**Hand-over after the customer visit: camera quadcopter with prop guards**

The customer sells hobby goods to beginners who want live pictures from the air and who will hit walls, sofas and lawns while they learn. They want a ready-to-fly quadcopter with propeller guards and a camera, 50,000 a year. Transmitter and charger are supplied separately.

**In the air**
- 9 minutes of flight per charge.
- Camera with its mount: up to 120 g. No more than 850 g in all with the heaviest camera, and it must still climb when the battery is nearly flat.
- It steadies itself and holds its height. Control range 100 m, in the 2.4 GHz band.
- The pilot must tell nose from tail from above and from below.

**Size**
- Within 550 x 550 x 220 mm, standing ready to fly.

**What it must fit**
- The charger they stock is for 7.4 V two-cell lithium packs.
- Their accessories use the action-camera hinge: three fingers on the craft, 3 mm thick with 3.2 mm gaps and ends 15 mm across, and an M5 cross screw. The camera body is 59 x 41 x 25 mm.
- The camera is set before take-off, anywhere from level to straight down.

**Use and abuse**
- Indoors and on dry grass, 0 to 40 °C, no rain.
- It will fall half a metre onto hard floors. A broken spare part is acceptable, a broken body is not.
- Owners change batteries without tools, and parts that break in crashes with a small screwdriver.

**Money**
- Factory cost aim: 24 US dollars. They compare offers on price first.

**Our side**
- We make toys and hobby goods: toolroom, press shop, moulding hall and assembly lines. The usual subcontractors do castings, machined and sheet-metal parts, springs, rubber, printing, plating and electronics.

---

**How much air to move**

I start with the weight, because everything else follows from it. I aim for 690 g with our own 60 g camera, so 750 g with the 120 g payload. That is 7.36 N, or 1.84 N for each rotor in hover.

The size limit sets the rotors. With shafts on a 230 mm square, 222 mm propellers pass each other with 8 mm between tips, and guards of 127.5 mm radius bring the craft to 230 + 2 x 127.5 = 485 mm. The ideal hover power for each rotor is 1.84^1.5 / √(2 x 1.2 x 0.0387) = 8.2 W. Filling the whole 550 mm would allow propellers of about 254 mm and save an eighth of that, but the guards would reach 144 mm and be (144/127.5)³ = 1.4 times as soft. Propellers of 150 mm would need 12 W each and cost a third of the flight time. I stay at 222.

At 70% rotor efficiency each shaft needs about 12 W. Through gears and motors that makes roughly 72 W from the battery. I allow 89 W for manoeuvres, radio, lamps and camera. Two 18650 lithium-ion cells, 7.4 V and 2,000 mAh, hold 14.8 Wh, and 14.8 / 89 is 10 minutes.

**Cheap motors that like to spin fast**

Brushless motors would be lighter, but each needs six power transistors and its own controller. A brushed can motor needs one transistor and a diode. At 24 dollars the brushed motor wins.

It cannot drive the propeller directly. Hover with the full payload takes about 26 mN m. At 1.62 mN m/A that is over 16 A, and 16.6² x 0.19 ohm would burn 52 W in each winding. So I gear it 6 to 1, with 11 teeth on 66, module 0.4. The motor is rated at 5 mN m, and 5 x 6 x 0.9 gives 27 mN m at the rotor against the 26 needed. That is thin. At the 5.5 A limit it gives (5.5 - 0.6) x 1.62 x 6 x 0.9 = 43 mN m, against about 39 at full throttle. The tooth force is (5.5 - 0.6) x 1.62 / 2.2 = 3.6 N, light work for an acetal wheel 3.5 mm wide. The pinion runs at 30,000 rpm on a 2 mm shaft, so it is brass.

One moulded holder carries both the motor and the rotor's bearings, so a single piece sets the 15.44 mm between the gears. The motor loses about 4.5 W in hover. I expect 70 to 85 °C on its can, to be measured, and there is grease about, so the holder is glass-filled nylon. Rotor wash enters at the pod cover, passes along and through the motor and leaves by slots in the cup below.

The rotor shaft is hardenable stainless steel in two 3 x 6 x 2.5 bearings. A clip and shim under the lower one take the lift, at most about 2.7 x 43 / 39 = 3 N. Two flats on the gear's sleeve turn the propeller, and the spinner is its nut. Clockwise rotors get a left-hand thread, so that speeding up tightens every spinner.

**A body that survives its owner**

I could join tube arms to a central box, but that adds joints, clamps and labour. Two ABS shells, parted at 136 mm above the floor, give body, arms and motor cups in two mouldings. The lower shell carries nearly everything. Where the pod cover begins, an arm is 32 mm wide and full lift bends it with only 3 N x 52 mm = 0.16 N m, so moulding and knocks decide the 1.5 mm wall. At 50,000 sets a year moulds pay for nearly every piece. In return I give faces draft and shape vents and windows as shut-offs, so that the shells and covers need no slides.

A half-metre fall carries 0.75 x 9.81 x 0.5 = 3.7 J. I let the outer parts take it. The guards are polypropylene channels, since that bends where ABS would crack. Their rims stand about 11 mm outside the blade tips. The four legs are separate ABS channels, meant to give before the shell does.

**Camera and battery**

A motorised tilt adds cost for something the brief wants set only before take-off. I use the standard hinge with a three-winged M5 thumbscrew. A 120 g camera hangs about 32 mm from the axis, a moment of 0.038 N m. Four rubbing faces at 5 mm radius and friction 0.2 hold that with about 10 N of clamping, which a thumb easily gives. The frame passes about 25 mm above the floor at its lowest. With the camera level, the payload sits 30 mm ahead of centre, which alone moves the balance 120 x 30 / 750 = 5 mm and puts about 52% of the lift on the front pair. Those two rotors then need 27 to 28 mN m in hover, at or just over what their motors are rated for. So before release the motor must be rated for at least 28 / (6 x 0.9) = 5.2 mN m, and how much more for hot days is to be settled with its maker; it may be dearer and heavier.

The battery lies in the belly under a moulded tray and slides out at the tail, behind a door with moulded pins and a thumb latch. A clip in the tray holds the pack up to a pull of 5 to 10 N, to be tested.

**Wires and board**

The board is 65 x 60 mm and lies flat above the battery on silicone grommets, which keep vibration from the motion sensor. Brass eyelets take the screws' clamping. Foam shields the barometer from rotor wash. The aerial is a 31 mm wire, a quarter wave at 2.4 GHz, under the plastic crown. A stalled motor would draw 26 A, so the controller reads a shunt in each branch and holds it to 5.5 A. Four times that is 22 A, and the pack gives 30.

Motor wires, 22 AWG, run down each arm through notched ribs. The 18 AWG supply leads are gripped by a fork on the tray, so that it takes a tug before the solder does. Both battery plugs come 25 mm out of the door to be joined by hand. The camera's lead has slack for the whole tilt. Green lamps at the nose end and red at the tail shine both up and down.

**Putting it together**

The first pieces go into the lower shell from above: its lenses and lamps, socket board and switch, door, tray, flight board. Each drive is built on the bench, lowered into its pod and screwed down through windows in its gear. Then come the nose lens, plugs, upper shell and pod covers, and from below the legs, guards and camera bracket. Camera, propellers, spinners and battery come last.

A propeller comes off by turning its spinner, a guard with three screws and a leg with two. A motor is worse: its plug is on the board, so the upper shell must come off.

**Check against the brief**

- Size: met, 485 x 485 x 190 mm within 550 x 550 x 220.
- Mass: met as drawn, 750 g of the allowed 850 with the heaviest camera, by estimate. Not shown for release: the stiffer guards and higher-rated motors have to fit into the 100 g left, and their weight is to be worked out.
- Climb on a low battery: to be tested. I estimate 9.6 N of thrust at 7.0 V, 1.30 times the loaded weight, and 10.5 N or 1.43 times at half charge. With the camera level the front pair reaches its limit first, which leaves 1.30 / 1.04 = 1.25 on the low battery.
- 9 minutes: to be tested; 10 by calculation, with little reserve. The new guards and motors must be added to that sum, and cells of more capacity chosen if it drops below 9.
- Steadiness, height hold and 100 m range: to be tested.
- Live pictures: the camera has a Wi-Fi module for them, to be tested in flight beside the control radio.
- Nose and tail lights: met.
- Propeller guards: missed. All four are there, but they are too soft for a hand that catches the craft by a rim, as told below.
- Charger: met for voltage and cell count; whether its plug fits the pack's is to be tested, so the customer must name that plug and the pack be ordered to match.
- Hinge: met. One outer finger is 7.8 mm thick in all, but 4.7 mm of that houses the nut on its outer side, as is usual on action-camera mounts, and 7.8 - 4.7 = 3.1 mm is finger. Accessories enter only the gaps.
- Camera body: met, 59 x 41 x 25 mm without the lens hood.
- Tilt: met, from level to 92.5 degrees down.
- Battery without tools: met. Guards, legs and propellers: met.
- Half-metre fall: to be tested. I expect a leg may crack on concrete. That is a spare part, but the load that breaks it has to be worked out against what its socket in the shell can take.
- 0 to 40 °C: missed with the heaviest camera set level. The front motors then need up to 5.2 mN m in hover and are rated for 5, which leaves nothing for a hot day. The rating needed at 40 °C, and the size and weight of a motor that has it, are to be worked out with the maker; a larger can would also need a new holder and cup. The motor's temperature at 40 °C is still to be measured.
- Dry grass: to be tested. The cooling openings also let lint reach the gears. If it clogs them, the pod cover needs finer openings, and the motor's temperature must be measured with those.
- Cost: not costed. Brushed motors, one transistor each, the hand-set camera and the moulded body serve it. The 75 tapping screws work against it. All of it must be priced, with the new motor and guard, before we make an offer.

About 10 N upward on a guard's rim may bend it into the propeller, and a hand that catches the loaded craft by one rim already pushes with 7.4 N, so a blade can cut it or splinter. Before release the guard must be made stiffer and tested with the propellers turning, though that adds weight, costs flight time and passes more of each knock to the pod. How deep its spokes must be, and how thick the 2.5 mm floor that its three screws hold, has to be worked out together with that weight, since the front motors have no torque to spare for it. Neither this change nor the higher-rated motor is in the model yet: it still has the softer guard and the motor rated at 5 mN m.

design.py (build123d, millimetres) builds the pieces and their assembly, and ends with product, the parts list, where each made piece names the folder of its shop programs. Its other words: bodies: what moves as one, the first standing still; joins: how the copies of a body hold; joints: a tree, each at 0 in the pose drawn; after: joints that move first; holds_by: the pair that keeps a setting, or hand, or load; stops: copies that meet at the end of a range; couples: gears, screws, belts and cables; cables: drawn only; order: each copy with the way it comes from, and how far; show: about six seconds of the product at work; comes_out: pulls right out; limbs: a latch, tab or flap that bends as part of its piece; yearly: how many are made in a year; spec: the ratings, loads, sizes and flows of such a product; turn: leaves its place by turning; aside: pushed off its place meanwhile; drives: what moves each axis; tools: tool points with their payload; balances: it walks, flies, swims or balances. Part 1 of 3:

FILE: design.py
"""Camera quadcopter with four geared brushed motors, propeller guards and a hand-tilted camera.

The nose points to -y. Shell and pod pieces have z = 0 on the parting plane of the shells. An arm is drawn
along +x (u runs outward from the centre, v across) and turned to its four places.
"""

import math
from functools import cache

from build123d import *


# Layout
ROTOR_SQUARE = 230
ARM = ROTOR_SQUARE / math.sqrt(2)  # centre to rotor shaft
SPLIT = 136  # floor to the parting plane of the shells
ARM_TURNS = (225, 315, 45, 135)  # the craft's own front right, front left, rear left and rear right
BLADE_TURNS = (137.5, 41, 141.5, 36.5)
SPINS = (1, -1, 1, -1)  # 1 is anticlockwise from above
WALL = 1.5
RIB = 1.0
DRAFT = 1.0
CORE_DRAFT = 0.6  # ribs, bosses and bores

# Skin. A row: rim u, rim v, shoulder u, shoulder v, spine u, crispness of the shoulder, fullness of the flank.
# A height: distance from the centre, height of the spine.
TOP_ROWS = (
    (35, 35, 23, 23, 0, 16, 1.2),
    (44, 28.5, 34, 16, 22, 16, 1.2),
    (56, 24, 50, 12, 44, 14, 1.2),
    (75, 20, 72, 10, 70, 8, 1.1),
    (93, 17.5, 92, 9.5, 92, 3, 1),
    (111, 16, 111, 9, 111, 1.2, 1),
    (125, 16.3, 125, 8, 125, 1, 1),
    (138, 18, 138, 7.5, 138, 1.2, 1),
    (150, 20, 150, 10, 150, 3, 2.2),
    (ARM, 21, ARM, 13, ARM, 6, 4.5),
)
TOP_HEIGHTS = ((0, 27), (32, 25), (73, 18), (103, 14.5), (116, 13.2), (126, 13.2), (141, 19), (152, 21.3), (ARM, 21.5))
BOTTOM_SHOULDERS = (  # the same rows, from the shoulder on
    (33, 33, 0, 8, 1),
    (41.5, 26, 22, 7, 1),
    (53, 20, 44, 4, 1),
    (73, 15.5, 70, 1.8, 1),
    (92, 14, 92, 1.5, 1),
    (111, 14, 111, 1.5, 1),
    (125, 15, 125, 1.8, 1),
    (138, 17, 138, 2.6, 1),
    (150, 19, 150, 3.5, 1),
    (ARM, 20, ARM, 4, 1),
)
BOTTOM_HEIGHTS = (
    (0, 37), (15, 37), (30, 37), (42, 36.7), (51, 34.5), (61, 25.5),
    (72, 19.5), (90, 16), (111, 13), (135, 10), (152, 8.6), (ARM, 8.5),
)
TOP = (TOP_ROWS, TOP_HEIGHTS, 1)
BOTTOM = (tuple(rim[:2] + shoulder for rim, shoulder in zip(TOP_ROWS, BOTTOM_SHOULDERS)), BOTTOM_HEIGHTS, -1)
SEAM, SEAM_GAP = 111, 0.25  # where the pod cover takes over from the upper shell

# Screws for plastics, 2.2 mm, and their bosses.
SCREW_D, PILOT_D, CLEAR_D, BOSS_D, WELL_D, WELL_BOSS_D = 2.2, 1.76, 2.4, 4.4, 4.7, 6.9
PILOT_DEPTH, BLIND_DEPTH, BLIND_ROOF, NEST = 9.5, 6, 1.2, 1.2
RELIEF_D = 2.4  # cores a tall boss from below
FIT = 0.15  # a side, where one moulding sits in another
SHELL_SCREWS = [((u, s * v), z) for u, v, z in ((60, 11.8, 7), (104, 9.5, 0)) for s in (1, -1)]  # place, and height of the well's top

# Upper shell. A vent: its top (u, v, z) and its foot on the flank.
VENTS = (
    ((52, 19.3, 10.5), (57.5, 22.2, 3.2)),
    ((53, 16.2, 15), (64.5, 19.7, 4.5)),
    ((63, 14.7, 13.3), (72.8, 17.9, 4.6)),
    ((73, 14.2, 11.6), (80.7, 17, 4.9)),
    ((83, 13.8, 10.2), (89.5, 15.8, 5)),
)
VENT_WIDTH, PANEL_SILL = 2.1, 2.4
VENT_PANEL, PANEL_DEPTH = ((50.5, 15.2), (49, 20.5), (58, 27), (98, 18.7), (87, 12.8), (70, 13.3)), 0.3
UPPER_LENS = ((104, 0.8), (76, 6.5), (72.5, 3))  # half of its outline
LOWER_LENS = ((109.5, 0.8), (95, 5.3), (93, 3))
LENS_FLANGE, LENS_THICK, GLUE_GAP = 1.3, 1.2, 0.08
NOSE_D, NOSE_Z, NOSE_BACK, NOSE_FLANGE_D, NOSE_KEY = 12, 1.5, -40.4, 14, 6.6
NOSE_FLANGE, NOSE_BALL_R, NOSE_BALL_AT = 1.2, 13.3, (0, -4.5, -2.4)
NOSE_RIB_Y, NOSE_RIB_Z, NOSE_RIB_THICK = (-43, -32), (5.5, 9, 12), 0.9  # z: its tip, its bridge over the flange, its heel.
NOSE_RIB_LEAD, NOSE_WALL_LEAD = 1, 0.4
CROWN_RING_D, CROWN_RIB = 26, ((12, 22.6), (68, 14.6))

# Pod cover
WINDOW_TURNS, WINDOW_ARC, WINDOW_Z, WINDOW_R = (-100, -33, 33, 100), 36, (10.4, 14.8), 17.2
POD_SLOTS = (((145.3, 10.7, 16.4), (142, 14.4, 10)), ((141, 9.5, 15.5), (137.8, 13, 10.2)), ((136.6, 8.4, 14.3), (133.8, 11.2, 10.4)))
SLOT_WIDTH = 1.5
COVER_SCREWS = ((116.4, 9), (140.5, 14.5))  # u, and the height of the boss that takes the screw
COVER_FLOOR = 1.3
GREASE_U, GREASE_D = 154.3, 3.6
CREASE_U, CREASE_SILL, CREASE_DEPTH = (123.5, 124.5), 5, 0.35  # where the pod rises from the arm
NECK_R, NECK_BORE_R, NECK_TOP, CROWN_R = 6.3, 4.6, 27, 10.8

# Lower shell
CUP_U, CUP_HALF, CUP_Z, CUP_DRAFT = (132.5, 158.5), 13, (-6, -21), 5
CUP_CORNER, CUP_EDGE = 7.5, 3
CUP_SLOTS, CUP_SLOT_Z = (139.6, 143.6, 147.6, 151.6), (-17, -12)
CUP_VENT = (2.2, 14)  # under each pair of slots, in the cup's floor.
POD_ARROW_R, POD_ARROW_TURNS, POD_ARROW_Z = 38, (171, 189), (-10.3, -11.7)  # under each arm, the way its rotor turns.
PAD_HALF, PAD_Y, PAD_Z = 20, (-42, 30), -38.5  # flat under the belly
WIRE_RIB_U, WIRE_NOTCH, NOTCH_Z, RIB_TOP = 124, 5.5, -6.5, -0.5
POD_TABS, LAMP_POST_D = (-70, 0, 70), 8
RIM_RIBS = (46, 68, 95)
LAMP_U, LAMP_Z, UNDER_LAMP_U, UNDER_LAMP_Z = 85.5, 0, 98, -7.5

# Drive, about its rotor shaft.
MODULE, PINION_TEETH, GEAR_TEETH, SHIFT, BACKLASH = 0.4, 11, 66, 0.3, 0.06
MESH_PLAY, END_FLOAT = 0.04, 0.3  # the mesh and the rotor stay free when the holder is 0.1 off size
RATIO, CENTRES = GEAR_TEETH / PINION_TEETH, MODULE * (PINION_TEETH + GEAR_TEETH) / 2 + MESH_PLAY
MOTOR_D, MOTOR_FLATS, MOTOR_L, MOTOR_Z = 20.4, 15.4, 25, 8.5
MOTOR_BOSS_D, MOTOR_HOLES, MOTOR_SHAFT_D, MOTOR_SHAFT_L, MOTOR_TABS = 6.2, 12.3, 2, 7.4, 6
MOTOR_THREAD_L, MOTOR_SCREW_L, MOTOR_WASHER = 2.8, 4, 0.5
MOTOR_VENTS, MOTOR_VENT_D = [(x, y) for x in (-4.7, 4.7) for y in (-4.3, 4.3)], 3  # through the motor's face and its holder
PINION_Z, PINION_H, PINION_LEAD, PINION_GRIP = 11.4, 4.5, 0.3, 0.012
HOLDER_SKIRT, HOLDER_EAR_D, HOLDER_EAR_H = 3, 6.8, 1.5
PLATE, HOLDER_WALL, HOLDER_SCREW_R, HOLDER_SCREW_TURNS = 1.3, 1.2, 9, (-90, 0, 90)
BEARING_D, BEARING_H, BEARING_Z = 6, 2.5, (-3.5, 13.4)  # MR63, 3 x 6 x 2.5
SEAT_D, SEAT_RIB_D, SEAT_RIBS, SEAT_GRIP = 6.2, 0.9, 6, 0.09  # crush ribs centre and grip each bearing
TUBE_D, TUBE_TOP, SHIM_D, SHIM_H = 8.6, BEARING_Z[1] + BEARING_H, 4.2, 0.3
GEAR_Z, GEAR_H, GEAR_WEB, GEAR_CAP_Z = 12, 3.5, 1.3, 18.1
GEAR_RIM_R, GEAR_WINDOW, GEAR_WINDOW_ARC, GEAR_LEAD = 11.35, 4.4, 20, 0.2
SLEEVE_D, SLEEVE_FLATS, SOCKET_DEPTH = 7.4, 6, 7.5
SHAFT_D, SHAFT_FOOT, FOOT_LEAD = 3, -6, 0.3
FLANGE_D, FLANGE_HEEL_D, FLANGE_Z = 5, 3.8, (TUBE_TOP + 0.3, GEAR_CAP_Z - GEAR_WEB)  # its heel bears on the inner ring alone
STEM_D, STEM_PLAY, STEM_LEAD, KNURL_TOP, KNURL_GRIP = 4, 0.03, 0.15, 25, 0.08
THREAD_L, THREAD_PITCH, THREAD_LEAD, THREAD_RELIEF = 5.5, 0.5, 0.4, 1
GROOVE_D, GROOVE_W, CLIP_H = 2.3, 0.65, 0.6  # DIN 6799 2.3
GROOVE_TOP = BEARING_Z[0] - END_FLOAT - SHIM_H
INSERT_AF, INSERT_L, INSERT_WAIST_D, INSERT_WAIST = 5, 6, 4.2, (2.2, 3.8)

# Battery, tray and door, in the product's x and y.
PACK_W, PACK_H, PACK_Y, PACK_Z = 37, 19, (-37, 31), -30.3
CELL_R, PACK_EDGE, PACK_LEAD_X, PACK_LEADS_Z = 9.2, 1, 14, (-14, -16.2)  # two 18650 cells side by side
BAY_HALF, TRAY_WALL, TRAY_ROOF_Z, TRAY_END = 19, 1.3, -11, 42
TRAY_SCREWS = [(x, y) for x in (-25, 25) for y in (-16, 16)]
TRAY_EAR, TRAY_WINDOW, TRAY_WINDOWS_Y = 3.3, (12, 5.5), (-26, -11, 4)
MOUTH_Y, MOUTH_FLARE, MOUTH_SILL = 36.5, 1.7, -26  # the bay opens to the width of the doorway
RAIL_HALF, RAIL_END, RAIL_RAMP = 0.6, 33.3, (3, 1.5)  # one rail under each cell
PACK_CLIP_X, PACK_CLIP_Y, CLIP_RIB_H = (-CELL_R - 4, -CELL_R + 4), (19, 35), 3
PACK_BARB, PACK_RAMP = 1.3, 50
FORK_X, FORK_HALF, FORK_Y, FORK_Z, SUPPLY_LEAD_D = 2, 5.6, (31.1, 33.2), 3.2, 2
HINGE_Y, HINGE_Z, HINGE_PIN_D, HINGE_PIN_L, KNUCKLE_D, KNUCKLE_L = 38.5, -33.2, 3.2, 3.6, 4.4, 2
CRADLE_HALF = 3.2
DOOR_HALF, DOOR_Y, DOOR_TOP, DOOR_GAP, DOOR_OPEN = 20.6, 34.7, -8.3, 0.3, 106
LATCH_HALF, LATCH_Y, LATCH_THICK, LATCH_SPAN, LATCH_CATCH, LATCH_BARB = 4.5, (34, 52), 1.9, 6.8, 47.2, 1.1
LATCH_PRESS = 8  # degrees; the thumb frees the door with about 5 N
POWER_PLUG, POWER_POLES = (-1.5, 37.8, -26), 4.8  # middle of the mated XT30 pair, as stowed
SWITCH_AT, SWITCH_HOLES, SWITCH_TRAVEL = (35, 0, -28.7), 15, 3
JACK_AT, JACK_PLAY, JACK_PILOT = (-36, 0, -36.3), 0.3, 5.4  # mouth of the camera's socket
JACK_BOARD, JACK_BOARD_Y, JACK_THICK, JACK_HOLES = (22, 10), -1.5, 1.6, 15  # the board that carries it
JACK_POSTS = [(JACK_AT[0], JACK_AT[1] + s * JACK_HOLES / 2) for s in (-1, 1)]
JACK_PADS_Y, JACK_PADS_PITCH = -4.3, 4.2

# Flight board.
BOARD_SIZE, BOARD_THICK, BOARD_Z, BOARD_CORNER = (65, 60), 1.2, -4, 3
BOARD_HOLES, BOARD_HOLE_D = [(x, y) for x in (-27.5, 27.5) for y in (-25, 25)], 4
BOARD_TOP, GROMMET_D, GROMMET_LIP = BOARD_Z + BOARD_THICK, 6.5, 1  # the lip as fitted, squeezed from 1.2
EYELET_D, EYELET_FLANGE = 3, 0.3
BOARD_POST_Z = BOARD_Z - GROMMET_LIP - EYELET_FLANGE
CORNERS = ((-1, -1), (1, -1), (1, 1), (-1, 1))  # in the order of the arms
MOTOR_SOCKETS = [(26.5 * x, 14.5 * y, 90 - 90 * x) for x, y in CORNERS]  # x, y, turn
LAMP_SOCKETS = [(15 * x, 26 * y, 90 + 90 * x) for x, y in CORNERS]
SMALL_SOCKETS = [*LAMP_SOCKETS, (0, -26, 0), (28.5, 0, 90), (-28.5, 0, 90)]  # then the nose lamp, the switch and the camera
VH_HALF, VH_Y, VH_BASE, VH_MATED, VH_PITCH, VH_POST = 3.93, (-4.25, 2.55), 3.2, 16.5, 3.96, 1.14  # JST VH, two poles
PIN_ROW = 0.55  # JST headers have their pins off the middle of the body
PH_SOCKET, PH_PLUG, PH_PITCH = (5.9, 4.5, 6), (4.8, 3.3, 6.5), 2  # JST PH, two poles
SOCKET_FLOOR, PLUG_GRIP = 1.5, 0.04
SUPPLY_PADS, SUPPLY_PITCH, AERIAL_PAD, BAROMETER = (0, 24), 5.4, (8.5, -20.5), (-7.5, 9.5)
FOAM, FOAM_CORNER, AERIAL_L = (6, 5), 1, 31

# Camera mount. Camera pieces have the tilt axis as their x, y up and z forward.
TILT_Y, TILT_Z, TILT_RANGE = -28, 81, (-82.5, 92.5)
FINGER_R, FINGER, FINGER_GAP, TILT_HOLE_D = 7.5, 3, 3.2, 5.3  # action camera standard
BRACKET_TOP, BRACKET_PLATE, BRACKET_HALF = SPLIT + PAD_Z - TILT_Z, 1.8, 12.5
BRACKET_SCREWS, BRACKET_PEGS = ((-16, 0), (16, 0), (0, 15)), ((-13, 14), (13, 14))
BRACKET_Y, PEG_D = (-8.4, 19.5), 2.5
BOLT_AF, NUT_L, NUT_GRIP = 8, 4.7, 0.08  # ISO 4017 M5, and an ISO 4032 nut that is pressed into a hexagon
KNOB_X, KNOB_STEM_D, KNOB_D, KNOB_FLARE, BOLT_HEAD_X, BOLT_L = (2.5 * FINGER + 0.2, 41), 8.5, 18, 29.5, 36, 50
FLUTE_D, FLUTE_R, FLUTE_TURNS = 11, 11.2, (90, 210, 330)
CAMERA_W, CAMERA_H, CAMERA_TOP, CAMERA_Z = 59, 41, -11.2, (-10.7, 14.3)
CAMERA_MID, CAMERA_WALL, FRAME_WALL, FRAME_ROOF = CAMERA_TOP - CAMERA_H / 2, 1.3, 1.7, 2.6
CAMERA_LENS, HOOD_D, HOOD_H, BARREL_D = (10.5, -26), 23, 5, 14
OVAL_X, OVAL, OVAL_DEPTH = -5, (36, 24), 0.3
MICROPHONE, PILOT_LAMP, PILOT_LAMP_D = (-20, -16.8, 6.2, 7.8), (-12.3, 4), 3
CAMERA_SCREWS = [(x, CAMERA_MID + y) for x in (-23, 23) for y in (-14, 14)]
MODULE_Z, MODULE_THICK, CAMERA_LEAD, CAMERA_LEAD_D, LEAD_HOLE_D = 1, 1.2, (-15, -21), 1.2, 3
FRAME_HALF, FRAME_TOP, FRAME_BOTTOM = CAMERA_W / 2 + FRAME_WALL, CAMERA_TOP + FRAME_ROOF + 0.2, CAMERA_TOP - CAMERA_H - FRAME_WALL
FRAME_CORNER, FRAME_BAND_Z, FRAME_BAY_R, FRAME_FOOT = 3.2, -4, 8, 8.7
TONGUE_HALF, HOOK, THUMB_Z = 10.3, 1.5, 13
LIP, LIP_X, FOOT_REACH = 1.1, (23, 27), 2.3  # a lip on each foot keeps the camera's lower edge in.

# Guard, about its rotor shaft
GUARD_R, RIM_WIDTH, GUARD_WALL = 127.5, 5.6, 1.9
GUARD_TOP = ((23, -0.5), (122, 29.5))  # radius and height of two points on the cone of its top
GUARD_BOTTOM = ((23, -8.5), (122, 24.2))
GUARD_DIP = 6  # both cones dip outward by this angle, so the rim is highest at its ends
SPOKE_TURN, SPOKE_START, SPOKE_WIDTH = 69, 4.5, 6.6
GUARD_CORNER, GUARD_BLEND, GUARD_EDGE = 13, 6, 2
COLLAR_R, COLLAR_BORE_R = 23.5, 21.2
GUARD_SEAT, GUARD_FLOOR = -8.9, 2.5
GUARD_SCREWS, GUARD_PILOT = ((9.5, -12.5), (15.5, 0), (9.5, 12.5)), 8.2  # one at the root of each spoke.
GRIP_TURNS, GRIP_HALF, GRIP_H = (49.5, 52.5, 55.5, 58.5, 61.5), (1.7, 1.2), 0.6
DIMPLE_D, DIMPLE_DEPTH, DIMPLE_ALONG = 3.2, 0.45, 29

# Leg. A row: height above the floor, inner edge u, outer edge u.
LEG_ROWS = (
    (0, 135.5, 144), (8, 134, 142), (25, 129.5, 138), (45, 119.5, 131), (62, 108, 122.5),
    (80, 93.5, 111), (90, 81.5, 103.5), (98, 69, 97), (108, 58, 89.5), (119.5, 56, 80),
)
LEG_WIDTH, LEG_TOP, LEG_NOSE = 10, 119.5, 2.4
LEG_STEP, LEG_STEP_AT = 0.3, 0.52  # each flank stands this much proud, over this share of its depth from the inner edge
FOOT = ((138, 9.3, 16), (142.5, 9.1, 10.6), (148, 8.8, 8), (154, 8, 6), (159, 6.4, 4), (162, 3.2, 1.8))  # u, width, height
LEG_PADS = ((18, 31), (34, 47), (50, 62), (65, 76), (79, 89))  # heights of the oval recesses down its outer face
LEG_PAD_HALF, LEG_PAD_DEPTH = 2.1, 0.5
LEG_RIBS = (20, 40, 60, 78)
LEG_SCREWS, LEG_PLATE, LEG_PILOT = (61, 73), 2.3, 8

# Propeller. A station: radius, leading edge y and z, trailing edge y and z, thickness.
PROP_R, HUB_D, HUB_H, HUB_Z = 111, 15, 10, 27.5
BLADE = (
    (4, 5.2, 8.4, -5.2, 1.5, 2.8),
    (10, 6.8, 8.6, -8.6, 1.3, 2.7),
    (18, 9.6, 8.8, -12.5, 1.1, 2.4),
    (27, 12, 9.1, -14.3, 1.2, 2.2),
    (37, 12.5, 9.2, -14, 1.7, 2),
    (52, 11, 9.1, -12.3, 2.7, 1.8),
    (70, 9.4, 8.9, -10.2, 3.8, 1.6),
    (90, 7.9, 8.4, -8.4, 5, 1.4),
    (112, 6.5, 7.8, -6.9, 5.9, 1.2),
)
BLADE_EDGE, BLADE_CORNER = 0.9, 3
ARROW_R, ARROW_TURNS, ARROW_H = 15.5, (-20, 20), 0.4  # on each blade's root, the way it turns
ARROW_LINE, ARROW_HEAD = 1.1, (3.4, 3.4)  # width of the line; width and length of the head
BLADE_CAMBER = 0.07  # of the chord.
SPINNER = ((7.5, 0), (7.1, 4), (5.5, 9), (3.4, 13.5), (1.8, 16.5))  # radius, height
SHOULDER_Z = HUB_Z + HUB_H  # of the rotor shaft, level with the hub's top


# Helpers


def graph(points, start=None, end=None):
    """A smooth curve y(x) through points, with these slopes at its ends."""
    (x0, y0), (x1, y1), (x2, y2), (x3, y3) = points[0], points[1], points[-2], points[-1]
    slopes = ((y1 - y0) / (x1 - x0) if start is None else start, (y3 - y2) / (x3 - x2) if end is None else end)
    spline = Edge.make_spline(
        [Vector(p) for p in points], [Vector(1, s) for s in slopes], parameters=[p[0] for p in points], scale=False,
    ).geom_adaptor()
    return lambda x: spline.Value(x).Y()


def columns(rows):
    """One smooth curve for each column of a table, over its first column."""
    return [graph([(row[0], row[k]) for row in rows]) for k in range(1, len(rows[0]))]


def steps(start, end, count):
    return [start + (end - start) * k / count for k in range(count + 1)]


def polar(radius, degrees):
    return radius * math.cos(math.radians(degrees)), radius * math.sin(math.radians(degrees))


def lean(height, degrees=DRAFT):
    return abs(height) * math.tan(math.radians(degrees))


def drafted(sketch, z0, z1, draft=DRAFT):
    """A prism that has the sketch's outline at z0 and narrows toward z1."""
    way = math.copysign(1, z1 - z0)
    solid = Solid.extrude(sketch.face(), (0, 0, z1 - z0))
    if draft:
        solid = solid.draft([face for face in solid.faces() if abs(face.normal_at().Z) < 0.5], Plane(Vector(), z_dir=(0, 0, way)), draft)
    return Pos(0, 0, z0) * solid


def block(x0, x1, y0, y1, z0, z1, corner=0, draft=CORE_DRAFT):
    """A block with round corners that narrows from z0 toward z1."""
    with BuildSketch() as outline:
        with Locations(((x0 + x1) / 2, (y0 + y1) / 2)):
            RectangleRounded(abs(x1 - x0), abs(y1 - y0), corner) if corner else Rectangle(abs(x1 - x0), abs(y1 - y0))
    return drafted(outline.sketch, z0, z1, draft)


def peg(d, z0, z1, at=(0, 0), draft=CORE_DRAFT):
    """A round boss or core pin, d across at z0, that narrows toward z1."""
    plane = Plane((*at, z0), x_dir=(1, 0, 0), z_dir=(0, 0, z1 - z0))
    return Solid.make_cone(
        d / 2, d / 2 - lean(z1 - z0, draft), abs(z1 - z0), plane,
    ) if draft else Solid.make_cylinder(d / 2, abs(z1 - z0), plane)


def turned(*profile):
    """A body of revolution about z, from its (radius, z) corners."""
    with BuildPart() as part:
        with BuildSketch(Plane.XZ):
            Polygon(*profile, align=None)
        revolve(axis=Axis.Z)
    return part.part


def slab(points, y0, y1):
    """An outline in x and z, from y0 to y1."""
    with BuildPart() as part:
        with BuildSketch(Plane.XZ.offset(-y0)):
            Polygon(*points, align=None)
        extrude(amount=y1 - y0, dir=(0, 1, 0))
    return part.part


def across(points, x0, x1):
    """An outline in y and z, from x0 to x1."""
    return Rot(0, 0, 90) * slab(points, -x1, -x0)


def along_x(shape):
    """Turns a shape that was drawn along z to lie along x; its x becomes y, and its y becomes z."""
    return Location(Plane.YZ) * shape


def along_y(shape):
    """Turns a shape that was drawn along z to lie along -y; its y becomes z."""
    return Rot(90, 0, 0) * shape


def rod(d, start, end):
    way = Vector(end) - Vector(start)
    return Solid.make_cylinder(d / 2, way.length, Plane(start, z_dir=way))


def screw_boss(at, top, foot, depth=PILOT_DEPTH):
    """A boss that rises from foot to top, with a pilot hole and its lead-in."""
    way = math.copysign(1, foot - top)
    corners = (
        (0, top + way * depth), (PILOT_D / 2 - lean(depth, CORE_DRAFT), top + way * depth), (PILOT_D / 2, top + way * 0.3),
        (PILOT_D / 2 + 0.3, top), (BOSS_D / 2, top), (BOSS_D / 2 + lean(foot - top, CORE_DRAFT), foot), (0, foot),
    )
    return Pos(*at) * turned(*corners)


def post(d, top, foot, at):
    """A plain boss that is d across at its free end."""
    return peg(d + 2 * lean(foot - top, CORE_DRAFT), foot, top, at)


def relief(at, top):
    """Cores the foot of a boss whose top is this high, from outside the lower shell up to the floor of its pilot hole."""
    return post(RELIEF_D, top - PILOT_DEPTH - BLIND_ROOF, PAD_Z - 1, at)


def hexagon(flats, z0, z1, draft=0):
    with BuildSketch() as outline:
        RegularPolygon(flats / 2, 6, major_radius=False)
    return drafted(outline.sketch, z0, z1, draft)


def arrow(radius, tail, tip, z0, z1):
    """A curved arrow about z, from the angle of its tail to that of its tip."""
    wide, long = ARROW_HEAD
    neck = tip - math.copysign(math.degrees(long / radius), tip - tail)
    inner, outer = [[polar(radius + s * ARROW_LINE / 2, turn) for turn in steps(tail, neck, 2)] for s in (-1, 1)]
    with BuildSketch() as outline:
        with BuildLine():
            ThreePointArc(*inner)
            Polyline(inner[-1], polar(radius - wide / 2, neck), polar(radius, tip), polar(radius + wide / 2, neck), outer[-1])
            ThreePointArc(*outer)
            Line(outer[0], inner[0])
        make_face()
    return drafted(outline.sketch, z0, z1, 0)


def both_sides(shapes):
    return [copy for shape in shapes for copy in (shape, shape.mirror(Plane.XZ))]


def on_arms(shapes):
    """The features of one arm, on all four."""
    return [Rot(0, 0, turn) * shape for turn in ARM_TURNS for shape in shapes]


@cache
def surface(form):
    """Half an arm of the skin as point(u, t): u runs along the rim, and t from the rim (0) over the shoulder to the spine (1)."""
    rows, heights, side = form
    spread = (rows[1][2] - rows[0][2]) / (rows[1][0] - rows[0][0])
    slopes = (
        (-1, 0), (spread, 1), (-spread, 0), (2.4, 1), (0, 0), (0, 0),
    )  # square to the plane between two arms, and to the pod's round end
    lines = [graph([(row[0], row[k]) for row in rows], *ends) for k, ends in enumerate(slopes, 1)]
    height = graph(heights, 0, 0)

    def point(u, t):
        v, shoulder_u, shoulder_v, spine_u, crisp, full = (line(u) for line in lines)
        rim, shoulder, spine = Vector(u, v, 0), Vector(shoulder_u, shoulder_v, 1), Vector(spine_u, 0, 1)
        flank = rim + (shoulder - rim) * 0.12 + Vector(0, 0, 0.38)
        weights = ((1 - t) ** 3, 3 * t * (1 - t) ** 2 * full, 3 * t * t * (1 - t) * crisp, t**3)
        p = (rim * weights[0] + flank * weights[1] + shoulder * weights[2] + spine * weights[3]) / sum(weights)
        reach = math.hypot(p.X, p.Y * math.cos(math.pi / 2 * (u / ARM) ** 4))
        return Vector(p.X, p.Y, side * p.Z * height(min(reach, ARM)))

    return point


@cache
def skin(form, depth=0.0):
    """The whole top or bottom as one solid with an arm along +x, depth below its outer face. It runs 2 past the parting plane."""
    point, side, first, grid = surface(form), form[2], form[0][0][0], []
    for f in steps(0, 1, 32):
        u, row = first + (ARM - first) * (0.55 * f + 0.45 * f * f), []
        for g in steps(0, 1, 14):
            t = (1 - math.cos(math.pi * g)) / 4 + g / 2
            along, up = point(u + 0.01, t) - point(u - 0.01, t), point(u, t + 0.001) - point(u, t - 0.001)
            x, y, z = up.cross(along) * side
            x, y = ((x + y) / 2, (x + y) / 2) if f == 0 else (0, y) if f == 1 else (x, y)
            x, y = (x * (f > 0), 0) if g == 1 else (x, y)
            p = point(u, t) - Vector(x, y, z).normalized() * depth
            row += [p - up * ((p.Z + 2 * side) / up.Z), p] if g == 0 else [p]
        grid.append(row)
    half = Face.make_surface_from_array_of_points(grid, tol=0.01, min_deg=3)
    pod_end = Face.revolve(half.edges().sort_by(Axis.X)[-1], -180, Axis((ARM, 0, 0), (0, 0, 1)))
    faces = [face.rotate(Axis.Z, turn) for turn in range(0, 360, 90) for face in (half, half.mirror(Plane.XZ), pod_end)]
    rim = [edge for face in faces for edge in face.edges() if abs((edge @ 0.5).Z + 2 * side) < 1e-4]
    return Solid(Shell([*faces, Face(Wire(rim))])).fix()


def hull(form, depth=0.0):
    """The skin with its arms on the diagonals."""
    return Rot(0, 0, ARM_TURNS[2]) * skin(form, depth)


# Shells and covers


def shut_off(sill, lintel, reach):
    """Sections of a window that needs no slide: the cavity's from outside and the core's from inside. They meet at x = 0."""
    way, middle = math.copysign(1, lintel - sill), (sill + lintel) / 2
    high, low = middle + way * 12, way * 0.2
    meet = lambda z: lean(z - middle, 3) * math.copysign(1, (middle - z) * way)
    return ((meet(sill), sill), (reach, sill), (reach, high), (meet(high), high)), (
        (meet(lintel), lintel), (-reach, lintel), (-reach, low), (meet(low), low),
    )


def slot_cutter(section, width):
    """One of the two sections as a blade that gives the slot a round end."""
    with BuildPart() as blade:
        add(slab(section, -width / 2, width / 2))
        fillet(blade.edges().filter_by(Axis.X).filter_by(lambda edge: math.isclose(edge.center().Z, section[0][1])), 0.4 * width)
    return blade.part


@cache
def vent(top, foot, width):
    """A slot in the flank of the top skin, as the cavity's and the core's cutter."""
    middle, way = (Vector(top) + Vector(foot)) / 2, Vector(foot[0] - top[0], foot[1] - top[1])
    crossings = [point for point, _ in skin(TOP, WALL / 2).find_intersection_points(Axis(middle, way))]
    centre = min(crossings, key=lambda point: (point - middle).length)
    place = Location(Plane((centre.X, centre.Y, 0), x_dir=way, z_dir=(0, 0, 1)))
    return [place * slot_cutter(section, width) for section in shut_off(foot[2], top[2], way.length / 2 + 4)]


def lens_prism(outline, grown, z0, z1, draft=0):
    with BuildSketch() as shape:
        Polygon(*outline, *[(u, -v) for u, v in reversed(outline)], align=None)
        fillet(shape.vertices(), 0.7)
        if grown:
            offset(amount=grown)
    return drafted(shape.sketch, z0, z1, draft)


def nose_notch(way):
    """Room for the nose lens, open toward the parting plane."""
    with BuildPart() as notch:
        with BuildSketch(Plane.XZ.offset(-NOSE_BACK - 1)):
            with Locations((0, NOSE_Z)):
                Circle(NOSE_D / 2 + FIT)
                if way > 0:
                    Rectangle(NOSE_D + 2 * FIT, NOSE_Z + 1, align=(Align.CENTER, Align.MAX))
        extrude(amount=12)
    return notch.part


def nose_rib():
    """Hangs behind the top of the nose lens's flange and takes a push on the lens."""
    (front, back), (tip, bridge, heel), face, lead = NOSE_RIB_Y, NOSE_RIB_Z, NOSE_BACK + FIT, NOSE_RIB_LEAD
    half = NOSE_RIB_THICK / 2 + lean(30 - tip, CORE_DRAFT)
    outline = (
        (front, bridge), (face - lean(bridge - tip - lead, CORE_DRAFT), bridge), (face, tip + lead), (face + lead, tip),
        (face + 2 * lead, tip), (back, heel), (back, 30), (front, 30),
    )
    return across(outline, -RIB, RIB) & block(-half, half, front, back, 30, tip - 1)


def beyond(side, reach):
    """A slab on the far side of the parting plane, from the shell on that side."""
    return block(-ARM - reach, ARM + reach, -ARM - reach, ARM + reach, 0, -side * reach, draft=0)


def arm_stumps():
    """All that lies inside the four seams."""
    return block(-SEAM, SEAM, -SEAM, SEAM, -3, 40, draft=CORE_DRAFT)


@cache
def upper_outside():
    with BuildSketch() as panel:
        Polygon(*VENT_PANEL, align=None)
        fillet(panel.vertices(), 1)
    recess = drafted(panel.sketch, PANEL_SILL, 30, 0) - skin(TOP, PANEL_DEPTH)
    slots = [vent(*ends, VENT_WIDTH)[0] for ends in VENTS]
    with BuildPart() as outside:
        add(Rot(0, 0, ARM_TURNS[2]) * (skin(TOP) & arm_stumps()))
        add(beyond(1, 30))
        add(on_arms(both_sides([recess])), mode=Mode.SUBTRACT)
        add(on_arms([*both_sides(slots), lens_prism(UPPER_LENS, 0, 25, 8)]), mode=Mode.SUBTRACT)
    return outside.part


@cache
def upper_room():
    """All the space in and under the upper shell. Its bosses nest in the lower shell's."""
    (u0, z0), (u1, z1), ring = *CROWN_RIB, CROWN_RING_D / 2
    with BuildPart() as room:
        add(Rot(0, 0, ARM_TURNS[2]) * (skin(TOP, WALL) & arm_stumps()))
        add([*on_arms(both_sides([vent(*ends, VENT_WIDTH)[1] for ends in VENTS])), nose_notch(1), beyond(1, 60)])
        add([*on_arms([screw_boss(at, z - NEST, 26) for at, z in SHELL_SCREWS]), nose_rib()], mode=Mode.SUBTRACT)
        add(on_arms([
            slab(((0, z0), (u0, z0), (u1, z1), (u1, 30), (0, 30)), -RIB, RIB) & block(u0, u1, -0.65 * RIB, 0.65 * RIB, 30, z1 - 1)
        ]), mode=Mode.SUBTRACT)
        add(turned(
            (ring - RIB - 0.5, z0 - 0.3), (ring - 0.5 + 0.1, z0 - 0.3), (ring - 0.3, 30), (ring - RIB - 0.6, 30),
        ), mode=Mode.SUBTRACT)
    return room.part


def make_upper_shell():
    with BuildPart() as shell:
        add(upper_outside())
        add(upper_room(), mode=Mode.SUBTRACT)
    return shell.part


def pod_space():
    """All that lies beyond one seam."""
    return block(SEAM + SEAM_GAP, ARM + 40, -40, 40, -3, 40, draft=CORE_DRAFT)


def pod_windows(half):
    """The four windows round the gear: the cavity's cutters (0) or the core's (1)."""
    with BuildPart() as window:
        with BuildSketch(Plane.XZ):
            Polygon(*[(WINDOW_R + x, z) for x, z in shut_off(*WINDOW_Z, 5)[half]], align=None)
        revolve(axis=Axis.Z, revolution_arc=WINDOW_ARC)
    return [Pos(ARM, 0, 0) * Rot(0, 0, turn - WINDOW_ARC / 2) * window.part for turn in WINDOW_TURNS]


@cache
def cover_outside():
    top = TOP_HEIGHTS[-1][1]
    with BuildPart() as outside:
        add(skin(TOP) & pod_space())
        with Locations((ARM, 0, 0)):
            add(turned(
                (0, top - 2), (CROWN_R + 0.2, top - 2), (CROWN_R, top + 0.2), (CROWN_R - 1, top + 0.2), (CROWN_R - 1.4, top + 0.05),
                (NECK_R + 0.7, top + 0.6), (NECK_R, top + 1.6), (NECK_R - 0.3, NECK_TOP), (0, NECK_TOP),
            ))
        add([*pod_windows(0), *both_sides([vent(*ends, SLOT_WIDTH)[0] for ends in POD_SLOTS])], mode=Mode.SUBTRACT)
        add(peg(GREASE_D + 0.1, top + 2, top - 3, (GREASE_U, 0)), mode=Mode.SUBTRACT)
        add(block(*CREASE_U, -20, 20, CREASE_SILL, top, draft=0) - skin(TOP, CREASE_DEPTH), mode=Mode.SUBTRACT)
        add(cover_wells(), mode=Mode.SUBTRACT)
    return outside.part


def cover_wells():
    return [
        Pos(u, 0) * turned(
            (0, z), (CLEAR_D / 2, z), (CLEAR_D / 2, z + COVER_FLOOR), (WELL_D / 2 - 0.1, z + COVER_FLOOR), (WELL_D / 2, z + 9), (0, z + 9),
        )
        for u, z in COVER_SCREWS
    ]


@cache
def cover_room():
    with BuildPart() as room:
        add(skin(TOP, WALL) & pod_space())
        add([*pod_windows(1), *both_sides([vent(*ends, SLOT_WIDTH)[1] for ends in POD_SLOTS])])
        add([peg(2 * NECK_BORE_R + 0.2, NECK_TOP - 10, NECK_TOP, (ARM, 0)), beyond(1, 60)])
        add([post(WELL_BOSS_D, z, z + 10, (u, 0)) for u, z in COVER_SCREWS], mode=Mode.SUBTRACT)
    return room.part


def make_pod_cover():
    with BuildPart() as cover:
        add(cover_outside())
        add(cover_room(), mode=Mode.SUBTRACT)
    return cover.part


def motor_cup(depth=0.0):
    with BuildPart() as cup:
        top = CUP_Z[0] + depth
        inset = depth - lean(depth, CUP_DRAFT)
        add(block(
            CUP_U[0] + inset, CUP_U[1] - inset, inset - CUP_HALF, CUP_HALF - inset, top, CUP_Z[1] + depth, CUP_CORNER - inset, CUP_DRAFT,
        ))
        fillet(cup.faces().sort_by(Axis.Z)[0].edges(), CUP_EDGE - depth)
    return cup.part


def cup_slots(half):
    """Cooling slots in both sides of a motor cup: the cavity's cutters (0) or the core's (1)."""
    low, high = CUP_SLOT_Z
    v = CUP_HALF - lean((low + high) / 2 - CUP_Z[0], CUP_DRAFT) - WALL / 2
    blade = Rot(0, 0, 90) * slot_cutter(shut_off(high, low, 3)[half], SLOT_WIDTH)
    return both_sides([Pos(u, v) * blade for u in CUP_SLOTS])


def cup_vents():
    """Rotor wash comes in at the cover, runs along and through the motor, and leaves by these."""
    (wide, long), floor = CUP_VENT, CUP_Z[1]
    return [block(u - wide / 2, u + wide / 2, -long / 2, long / 2, floor - 1, floor + WALL + 0.5, 0.4 * wide) for u in CUP_SLOTS]


def pod_arrows():
    """They match the arrows on the propellers."""
    return [
        Rot(0, 0, turn) * Pos(ARM, 0) * arrow(POD_ARROW_R, *POD_ARROW_TURNS[::spin], *POD_ARROW_Z) for turn, spin in zip(ARM_TURNS, SPINS)
    ]


def leg_socket(grown, top):
    """The pocket for a leg's top, or the wall round it."""
    depth = 22
    spread = grown + FIT + lean(depth)
    half = LEG_WIDTH / 2 + LEG_STEP + spread
    return block(LEG_ROWS[-1][1] - spread, LEG_ROWS[-1][2] + 1 + spread, -half, half, top - depth, top, 0.6 + grown, DRAFT)


def belly_pad(depth=0.0):
    return block(
        depth - PAD_HALF - 2, PAD_HALF + 2 - depth, PAD_Y[0] + depth - 2, PAD_Y[1] + 2 - depth, PAD_Z + 3.5 + depth, PAD_Z + depth,
        7 - depth, 30,
    )


def door_opening(gap=0.0):
    """The hole at the tail."""
    half = DOOR_HALF - gap + lean(DOOR_TOP - PAD_Z, CORE_DRAFT)
    return block(-half, half, DOOR_Y + gap, 62, PAD_Z, DOOR_TOP - gap)


def pilot(at, z, depth=BLIND_DEPTH):
    """A blind pilot hole that rises from z, with its lead-in."""
    r, end = PILOT_D / 2, z + depth
    return Pos(*at) * turned((0, z - 3), (r + 0.3, z - 3), (r + 0.3, z), (r, z + 0.3), (r - lean(depth, CORE_DRAFT), end), (0, end))


def lower_holes():
    """Screw wells, pilot holes and sockets that are formed from outside."""
    ceiling, floor, (seam_u, seam_z) = LEG_TOP - SPLIT, -NEST - WALL, COVER_SCREWS[0]
    wells = [
        Pos(*at, z) * turned(
            (0, -40), (WELL_D / 2 + lean(40, CORE_DRAFT), -40), (WELL_D / 2, floor), (CLEAR_D / 2, floor), (CLEAR_D / 2, -NEST), (0, -NEST),
        )
        for at, z in SHELL_SCREWS
    ]
    arm = [
        *wells, *[pilot((u, 0), ceiling, LEG_PILOT) for u in LEG_SCREWS],
        *[pilot((ARM + x, y), GUARD_SEAT, GUARD_PILOT) for x, y in GUARD_SCREWS],
        *[relief((ARM + x, y), MOTOR_Z) for x, y in (polar(HOLDER_SCREW_R, turn) for turn in HOLDER_SCREW_TURNS)],
        relief((seam_u, 0), seam_z),
    ]
    (x, y, _), (jack_x, jack_y, jack_z) = SWITCH_AT, JACK_AT
    jack_long, jack_wide = [size / 2 + JACK_PLAY for size in PH_SOCKET[:2]]
    return [
        *on_arms(arm),
        *[relief(at, BOARD_POST_Z) for at in BOARD_HOLES],
        *[pilot((at[0], TILT_Y + at[1]), PAD_Z) for at in BRACKET_SCREWS],
        *[peg(PEG_D + 0.2, PAD_Z - 1, PAD_Z + WALL, (at[0], TILT_Y + at[1]), 0) for at in BRACKET_PEGS],
        block(x - 1.9, x + 1.9, y - 2 - SWITCH_TRAVEL / 2, y + 2 + SWITCH_TRAVEL / 2, PAD_Z, PAD_Z + 5, 0.5),
        block(jack_x - jack_wide, jack_x + jack_wide, jack_y - jack_long, jack_y + jack_long, jack_z - 1, jack_z + 2),
    ]


@cache
def lower_outside():
    with BuildPart() as outside:
        add(hull(BOTTOM))
        add([
            beyond(-1, 30), belly_pad(), *pod_arrows(),
            *on_arms([motor_cup(), *[peg(BOSS_D + 2, GUARD_SEAT + 2, GUARD_SEAT, (ARM + x, y), 10) for x, y in GUARD_SCREWS]]),
        ])
        add([
            *on_arms([*cup_slots(0), *cup_vents(), leg_socket(0, LEG_TOP - SPLIT), lens_prism(LOWER_LENS, 0, -22, -8)]), door_opening(),
        ], mode=Mode.SUBTRACT)
        add(lower_holes(), mode=Mode.SUBTRACT)
    return outside.part


def arm_fittings():
    """What stands inside one lower arm."""
    ceiling, (cover_u, cover_z) = LEG_TOP - SPLIT, COVER_SCREWS[0]
    rim_v = graph([row[:2] for row in TOP_ROWS], -1, 0)
    with BuildPart() as ribs:
        add([block(u - RIB / 2 - 0.2, u + RIB / 2 + 0.2, -25, 25, -21, RIB_TOP) for u in (LAMP_U, WIRE_RIB_U)])
        add(post(LAMP_POST_D, LAMP_Z + 1.5, -21, (LAMP_U, 0)))
        add(
            Pos(LAMP_U, 0) * turned((0, -14.5), (2.3, -14.5), (2.45, LAMP_Z), (3, LAMP_Z), (3, LAMP_Z + 2), (0, LAMP_Z + 2)),
            mode=Mode.SUBTRACT,
        )
        add(block(LAMP_U - 6, LAMP_U + 6, -1.6, 1.6, LAMP_Z + 2, -10), mode=Mode.SUBTRACT)
        add(
            both_sides([
                block(LAMP_U - 2, LAMP_U + 2, 4.6, 4.6 + WIRE_NOTCH, 1, NOTCH_Z),
                block(WIRE_RIB_U - 2, WIRE_RIB_U + 2, 1.5, 1.5 + WIRE_NOTCH, 1, NOTCH_Z),
            ]),
            mode=Mode.SUBTRACT,
        )
    gussets = [
        Pos(u, rim_v(u)) * Rot(
            0, 0, math.degrees(math.atan(rim_v(u + 0.5) - rim_v(u - 0.5))),
        ) * block(-RIB / 2 - 0.25, RIB / 2 + 0.25, -4.8, 3, -28, RIB_TOP)
        for u in RIM_RIBS
    ]
    pod_r = TOP_ROWS[-1][1] - WALL - 0.2
    tabs = [Pos(ARM, 0) * Rot(0, 0, turn) * block(pod_r - 2.5, pod_r + 0.1, -0.7, 0.7, -9, 1.5) for turn in POD_TABS]
    wells = [post(WELL_BOSS_D, z, -38, at) - peg(BOSS_D + 0.4, z, z - NEST, at, 0) for at, z in SHELL_SCREWS]
    return [
        *ribs.solids(), *both_sides(gussets), *tabs, *wells,
        leg_socket(WALL, ceiling + WALL),
        *[post(BOSS_D, ceiling + LEG_PILOT + BLIND_ROOF, ceiling, (u, 0)) for u in LEG_SCREWS],
        *[post(BOSS_D, GUARD_SEAT + GUARD_PILOT + BLIND_ROOF, GUARD_SEAT, (ARM + x, y)) for x, y in GUARD_SCREWS],
        *[screw_boss((ARM + x, y), MOTOR_Z, -9) for x, y in (polar(HOLDER_SCREW_R, turn) for turn in HOLDER_SCREW_TURNS)],
        screw_boss((cover_u, 0), cover_z, -14),
    ]


def hinge_groove():
    """Takes the door's pins."""
    return block(
        -DOOR_HALF - HINGE_PIN_L - 0.2, DOOR_HALF + HINGE_PIN_L + 0.2, HINGE_Y - HINGE_PIN_D / 2 - FIT, HINGE_Y + HINGE_PIN_D / 2 + FIT,
        HINGE_Z + 3, HINGE_Z - HINGE_PIN_D / 2 - 0.1,
    )


def nose_wall(foot, top):
    """Joins the two saddles behind the nose lens's key and takes a push on the lens."""
    half, face, lead = NOSE_KEY / 2 + 1, NOSE_BACK + FIT, NOSE_WALL_LEAD
    ramp = across(((face - lead, top - 2 * lead), (face + lead, top), (face - lead, top)), -NOSE_KEY, NOSE_KEY)
    return block(-half, half, face - lean(top - foot, CORE_DRAFT), NOSE_BACK + 1.5, foot, top) - ramp


def belly_fittings():
    """Posts, rails and cradles in the middle of the lower shell."""
    foot, (x, y, z), sill = PAD_Z - 1, SWITCH_AT, NOSE_Z - NOSE_FLANGE_D / 2
    cradles = [
        block(
            s * (DOOR_HALF + 0.4), s * (DOOR_HALF + HINGE_PIN_L + 1.4), HINGE_Y - CRADLE_HALF, HINGE_Y + CRADLE_HALF, foot,
            HINGE_Z + HINGE_PIN_D / 2 + FIT,
        )
        for s in (-1, 1)
    ]
    run, drop = RAIL_RAMP
    ramp = across(((RAIL_END - run, PACK_Z), (RAIL_END + run, PACK_Z - 2 * drop), (RAIL_END + run, PACK_Z)), -BAY_HALF, BAY_HALF)
    rails = [block(x - RAIL_HALF, x + RAIL_HALF, PACK_Y[0], RAIL_END, foot, PACK_Z) - ramp for x in (-CELL_R, CELL_R)]
    saddles = [block(s * (NOSE_KEY / 2 - 0.2), s * (NOSE_KEY / 2 + 1.7), -52, NOSE_BACK + 1.5, foot, 0) for s in (-1, 1)]
    lens_room = [nose_notch(-1), block(-9, 9, NOSE_BACK - NOSE_FLANGE - 0.2, NOSE_BACK + 2, 1, sill)]
    return [
        *[screw_boss(at, BOARD_POST_Z, foot) for at in BOARD_HOLES],
        *[screw_boss(at, PACK_Z + 1, foot, BLIND_DEPTH) for at in TRAY_SCREWS],
        *[screw_boss((x, y + s * SWITCH_HOLES / 2), z, foot, BLIND_DEPTH + 0.6) for s in (-1, 1)],
        *[post(BOSS_D, PAD_Z + BLIND_DEPTH + BLIND_ROOF, foot, (at[0], TILT_Y + at[1])) for at in BRACKET_SCREWS],
        *[screw_boss(at, JACK_AT[2] + PH_SOCKET[2], foot, JACK_PILOT) for at in JACK_POSTS],
        *rails, *cradles,
        *[saddle - lens_room for saddle in saddles], nose_wall(foot, sill),
    ]


@cache
def lower_room():
    """All the space in and above the lower shell."""
    with BuildPart() as room:
        add(hull(BOTTOM, WALL))
        add([belly_pad(WALL), *on_arms([motor_cup(WALL)])])
        add([*on_arms(cup_slots(1)), nose_notch(-1), beyond(-1, 60)])
        add([peg(CLEAR_D, 0, PAD_Z, at, 0) for at in JACK_POSTS])  # the pilot holes of these posts run on into the wall
        add(on_arms(arm_fittings()), mode=Mode.SUBTRACT)
        add(belly_fittings(), mode=Mode.SUBTRACT)
        add(hinge_groove())
    return room.part


def make_lower_shell():
    with BuildPart() as shell:
        add(lower_outside())
        add(lower_room(), mode=Mode.SUBTRACT)
    return shell.part


# Lenses


def lens_blank(form, outline):
    """A window that lies flush in the skin, with a flange that is glued behind the wall; it is still solid below."""
    side = form[2]
    with BuildPart() as blank:
        add(skin(form) & lens_prism(outline, -FIT, side * 6, side * 25))
        add(skin(form, WALL + GLUE_GAP) & lens_prism(outline, LENS_FLANGE, side * 5, side * 25))
    return blank.part


def lens_back(form):
    return Pos(0, 0, -form[2] * LENS_THICK) * skin(form, WALL + GLUE_GAP)


def lens(form, outline):
    with BuildPart() as part:
        add(lens_blank(form, outline))
        add(lens_back(form), mode=Mode.SUBTRACT)
    return part.part


def make_upper_lens():
    return lens(TOP, UPPER_LENS)


def under_lamp_socket():
    return Pos(UNDER_LAMP_U, 0) * turned(
        (1.56, UNDER_LAMP_Z), (2.7, UNDER_LAMP_Z), (2.8, UNDER_LAMP_Z - 5.6), (0, UNDER_LAMP_Z - 5.6), (0, UNDER_LAMP_Z - 4.4),
        (1.52, UNDER_LAMP_Z - 4.4),
    )


def make_lower_lens():
    with BuildPart() as part:
        add(lens(BOTTOM, LOWER_LENS))
        add(under_lamp_socket())
    return part.part


def nose_bore():
    """Takes a 5 mm lamp."""
    return turned((0, 0), (2.9, 0), (2.63, 0.3), (2.57, 5.6), (1.8, 7.2), (0, 7.8))

def make_nose_lens():
    """Along z from its back; its face is a ball that leans with the nose."""
    with BuildPart() as part:
        add(peg(NOSE_D, 0, 14))
        with Locations(NOSE_BALL_AT):
            Sphere(NOSE_BALL_R, rotation=(0, 0, 90), mode=Mode.INTERSECT)
        add([
            peg(NOSE_FLANGE_D, 0, NOSE_FLANGE), block(-NOSE_KEY / 2, NOSE_KEY / 2, -NOSE_FLANGE_D / 2 - 2, 0, 0, NOSE_FLANGE, 0.5),
        ])  # the key sits between two ribs
        add(nose_bore(), mode=Mode.SUBTRACT)
    return part.part


# Battery tray and door


def tray_body():
    """The tunnel's outer shape, from its foot up."""
    half = BAY_HALF + TRAY_WALL + lean(PACK_H, CORE_DRAFT)
    return block(-half, half, PACK_Y[0] - 0.4 - TRAY_WALL, TRAY_END, PACK_Z + 1, TRAY_ROOF_Z + TRAY_WALL, 1.5)


def tray_bay():
    half = BAY_HALF + lean(PACK_H + 6, CORE_DRAFT)
    return block(-half, half, PACK_Y[0] - 0.4, TRAY_END + 6, PACK_Z - 6, TRAY_ROOF_Z, 0.5)


def funnel(half, end):
    """The plan of the bay's mouth: half wide where the flare begins, and running on to y = end."""
    flared = half + MOUTH_FLARE * (end - MOUTH_Y) / (TRAY_END - MOUTH_Y)
    with BuildSketch() as outline:
        Polygon((-half, MOUTH_Y), (half, MOUTH_Y), (flared, end), (-flared, end), align=None)
    return outline.sketch


def tray_mouth():
    """Leads the pack in. Under its sill the walls keep their square ends, which stop the door."""
    return drafted(funnel(BAY_HALF + 0.2, TRAY_END + 1), TRAY_ROOF_Z + 3, MOUTH_SILL, CORE_DRAFT)


def make_battery_tray():
    """Roofs the battery and holds it by a springy clip, with a rib across its root.
    Two toes trap the door's pins, and a fork grips the supply leads."""
    foot, toe, roof, end = PACK_Z + 1, HINGE_Z + HINGE_PIN_D / 2 + FIT, TRAY_ROOF_Z, PACK_Y[1] + 2.6
    (wide, long), barb, notch = TRAY_WINDOW, PACK_Z + PACK_H - PACK_BARB, 0.42 * SUPPLY_LEAD_D
    (clip_root, clip_tip), clip_top = PACK_CLIP_Y, roof + TRAY_WALL
    ramp = lambda z: (PACK_Y[1] + 0.1 - PACK_EDGE / 2 + (PACK_Z + PACK_H - z) / math.tan(math.radians(PACK_RAMP)), z)
    with BuildPart() as tray:
        add([tray_body(), drafted(funnel(BAY_HALF + TRAY_WALL, TRAY_END), foot, roof, CORE_DRAFT)])
        add([
            block(math.copysign(BAY_HALF, x), math.copysign(abs(x) + TRAY_EAR, x), y - TRAY_EAR, y + TRAY_EAR, foot, foot + WALL, 1)
            for x, y in TRAY_SCREWS
        ])
        add([tray_bay(), tray_mouth()], mode=Mode.SUBTRACT)
        add(across(
            ((end, roof + 3), (end + 0.1, roof - 1), (TRAY_END + 1, roof - 11), (TRAY_END + 1, roof + 3)), -30, 30,
        ), mode=Mode.SUBTRACT)
        add([
            block(s * (DOOR_HALF + 0.4), s * (DOOR_HALF + HINGE_PIN_L), HINGE_Y - CRADLE_HALF + 0.3, HINGE_Y + CRADLE_HALF - 0.3, foot, toe)
            for s in (-1, 1)
        ])
        add([
            block(
                s * (BAY_HALF + 0.5), s * (DOOR_HALF + HINGE_PIN_L), HINGE_Y - CRADLE_HALF + 0.3, HINGE_Y + CRADLE_HALF - 0.3, foot,
                foot + WALL,
            )
            for s in (-1, 1)
        ])
        add(across(
            (ramp(roof), ramp(barb), (ramp(barb)[0] + 0.4, barb), (clip_tip, roof), (clip_tip - 0.1, clip_top), (ramp(roof)[0], clip_top)),
            *PACK_CLIP_X,
        ))
        add(block(-BAY_HALF - 0.8, BAY_HALF + 0.8, clip_root - 1.7, clip_root - 0.5, clip_top, clip_top + CLIP_RIB_H))
        add(block(FORK_X - FORK_HALF, FORK_X + FORK_HALF, *FORK_Y, roof + TRAY_WALL, FORK_Z + SUPPLY_LEAD_D))
        add([
            block(x - notch, x + notch, 28, 36, FORK_Z + SUPPLY_LEAD_D, FORK_Z - SUPPLY_LEAD_D / 2)
            for x in (FORK_X - SUPPLY_PITCH / 2, FORK_X + SUPPLY_PITCH / 2)
        ], mode=Mode.SUBTRACT)
        add([
            block(x, x + s * 1.2, clip_root, end + 1, roof + 3, roof - 1, draft=0) for x, s in zip(PACK_CLIP_X, (-1, 1))
        ], mode=Mode.SUBTRACT)
        add([block(-wide, wide, y - long, y + long, roof + 3, roof - 1, 3) for y in TRAY_WINDOWS_Y], mode=Mode.SUBTRACT)
        add([peg(CLEAR_D, foot, foot + WALL, at, 0) for at in TRAY_SCREWS], mode=Mode.SUBTRACT)
    return tray.part


def latch_outline():
    """The U of the latch in y and z: its root, the bend, the barb with its lead-in, and the thumb tab."""
    top = DOOR_TOP - DOOR_GAP
    r = LATCH_SPAN / 2
    bend_y, mid, root_y, tab_y = LATCH_Y[0] + r, top - r, 48, LATCH_Y[1]
    slope = lean(tab_y - bend_y, CORE_DRAFT)
    with BuildSketch(Plane.YZ) as outline:
        with BuildLine():
            ThreePointArc((bend_y, top - 0.1), (LATCH_Y[0], mid), (bend_y, mid - r + 0.1))
            Polyline(
                (bend_y, mid - r + 0.1), (root_y, mid - r - 0.02), (root_y, mid - r + LATCH_THICK - 0.02),
                (bend_y, mid - r + LATCH_THICK + 0.1),
            )
            ThreePointArc((bend_y, mid - r + LATCH_THICK + 0.1), (LATCH_Y[0] + LATCH_THICK, mid), (bend_y, top - LATCH_THICK - 0.1))
            Polyline(
                (bend_y, top - LATCH_THICK - 0.1), (tab_y, top - LATCH_THICK - 0.1 + slope), (tab_y, top), (LATCH_CATCH, top + 0.05),
                (LATCH_CATCH, DOOR_TOP + LATCH_BARB),
                (LATCH_CATCH - 0.5, DOOR_TOP + LATCH_BARB), (LATCH_CATCH - 3, top), (bend_y, top - 0.1),
            )
        make_face()
    return outline.sketch


def latch_taper():
    """The latch is widest at its barb."""
    return along_y(
        block(-LATCH_HALF, LATCH_HALF, -20, 0, -LATCH_CATCH, 1 - LATCH_Y[0]) + block(
            -LATCH_HALF, LATCH_HALF, -20, 0, -LATCH_CATCH, -1 - LATCH_Y[1],
        )
    )


def door_fittings():
    """The latch, and the hinge's knuckles and pins."""
    with BuildPart() as latch:
        extrude(latch_outline(), LATCH_HALF, both=True)
        add(latch_taper(), mode=Mode.INTERSECT)
    edge, tip = DOOR_HALF - DOOR_GAP, DOOR_HALF + HINGE_PIN_L
    knuckles = [rod(KNUCKLE_D, (s * (edge - KNUCKLE_L), HINGE_Y, HINGE_Z), (s * edge, HINGE_Y, HINGE_Z)) for s in (-1, 1)]
    return [latch.part, *knuckles, *[rod(HINGE_PIN_D, (s * edge, HINGE_Y, HINGE_Z), (s * tip, HINGE_Y, HINGE_Z)) for s in (-1, 1)]]


def door_outline():
    edge = DOOR_HALF - DOOR_GAP + 0.1
    return along_y(block(-edge, edge, PAD_Z - 2, DOOR_TOP - DOOR_GAP + 0.1, -HINGE_Y, -60))


@cache
def door_outside():
    """The piece of the skin that fills the opening, less the notch for the latch."""
    notch = DOOR_TOP - DOOR_GAP - LATCH_SPAN + LATCH_THICK
    with BuildPart() as outside:
        add(hull(BOTTOM) & door_outline())
        add(along_y(block(-LATCH_HALF - 0.8, LATCH_HALF + 0.8, notch, 0, -52, -44)), mode=Mode.SUBTRACT)
    return outside.part


@cache
def door_room():
    """The space ahead of the door, less the two ribs that stop it on the tray and the webs behind its knuckles."""
    ribs = [block(s * (BAY_HALF - 0.3), s * (BAY_HALF + 1.2), PACK_Z + 1.3, MOUTH_SILL, -54, -TRAY_END) for s in (-1, 1)]
    webs = [
        block(
            s * (DOOR_HALF - DOOR_GAP - KNUCKLE_L - 0.3), s * (DOOR_HALF + 1), PAD_Z - 1, HINGE_Z + KNUCKLE_D / 2 + 0.25, -54,
            0.1 - HINGE_Y,
        )
        for s in (-1, 1)
    ]
    return hull(BOTTOM, WALL) - [along_y(shape) for shape in (*ribs, *webs)]


def make_battery_door():
    """Swings down at the tail on two moulded pins."""
    with BuildPart() as door:
        add(door_outside())
        add(door_room(), mode=Mode.SUBTRACT)
        add(door_fittings())
    return door.part


# Drive


def motor_outline(grown=0.0):
    with BuildSketch() as outline:
        Circle(MOTOR_D / 2 + grown)
        Rectangle(MOTOR_FLATS + 2 * grown, 2 * MOTOR_D, mode=Mode.INTERSECT)
        fillet(outline.vertices(), 1 + grown)
    return outline.sketch


def bearing_seat():
    """The room for one bearing, from its mouth at z = 0 to its shoulder. Its ribs have a lead-in."""
    r = SEAT_RIB_D / 2
    with BuildPart() as seat:
        add(turned((0, 0), (SEAT_D / 2 + 0.2, 0), (SEAT_D / 2, 0.3), (SEAT_D / 2, BEARING_H), (0, BEARING_H)))
        with PolarLocations((BEARING_D - SEAT_GRIP) / 2 + r, SEAT_RIBS):
            add(turned((0, 0), (0.1, 0), (r, 0.6), (r, BEARING_H), (0, BEARING_H)), mode=Mode.SUBTRACT)
    return seat.part
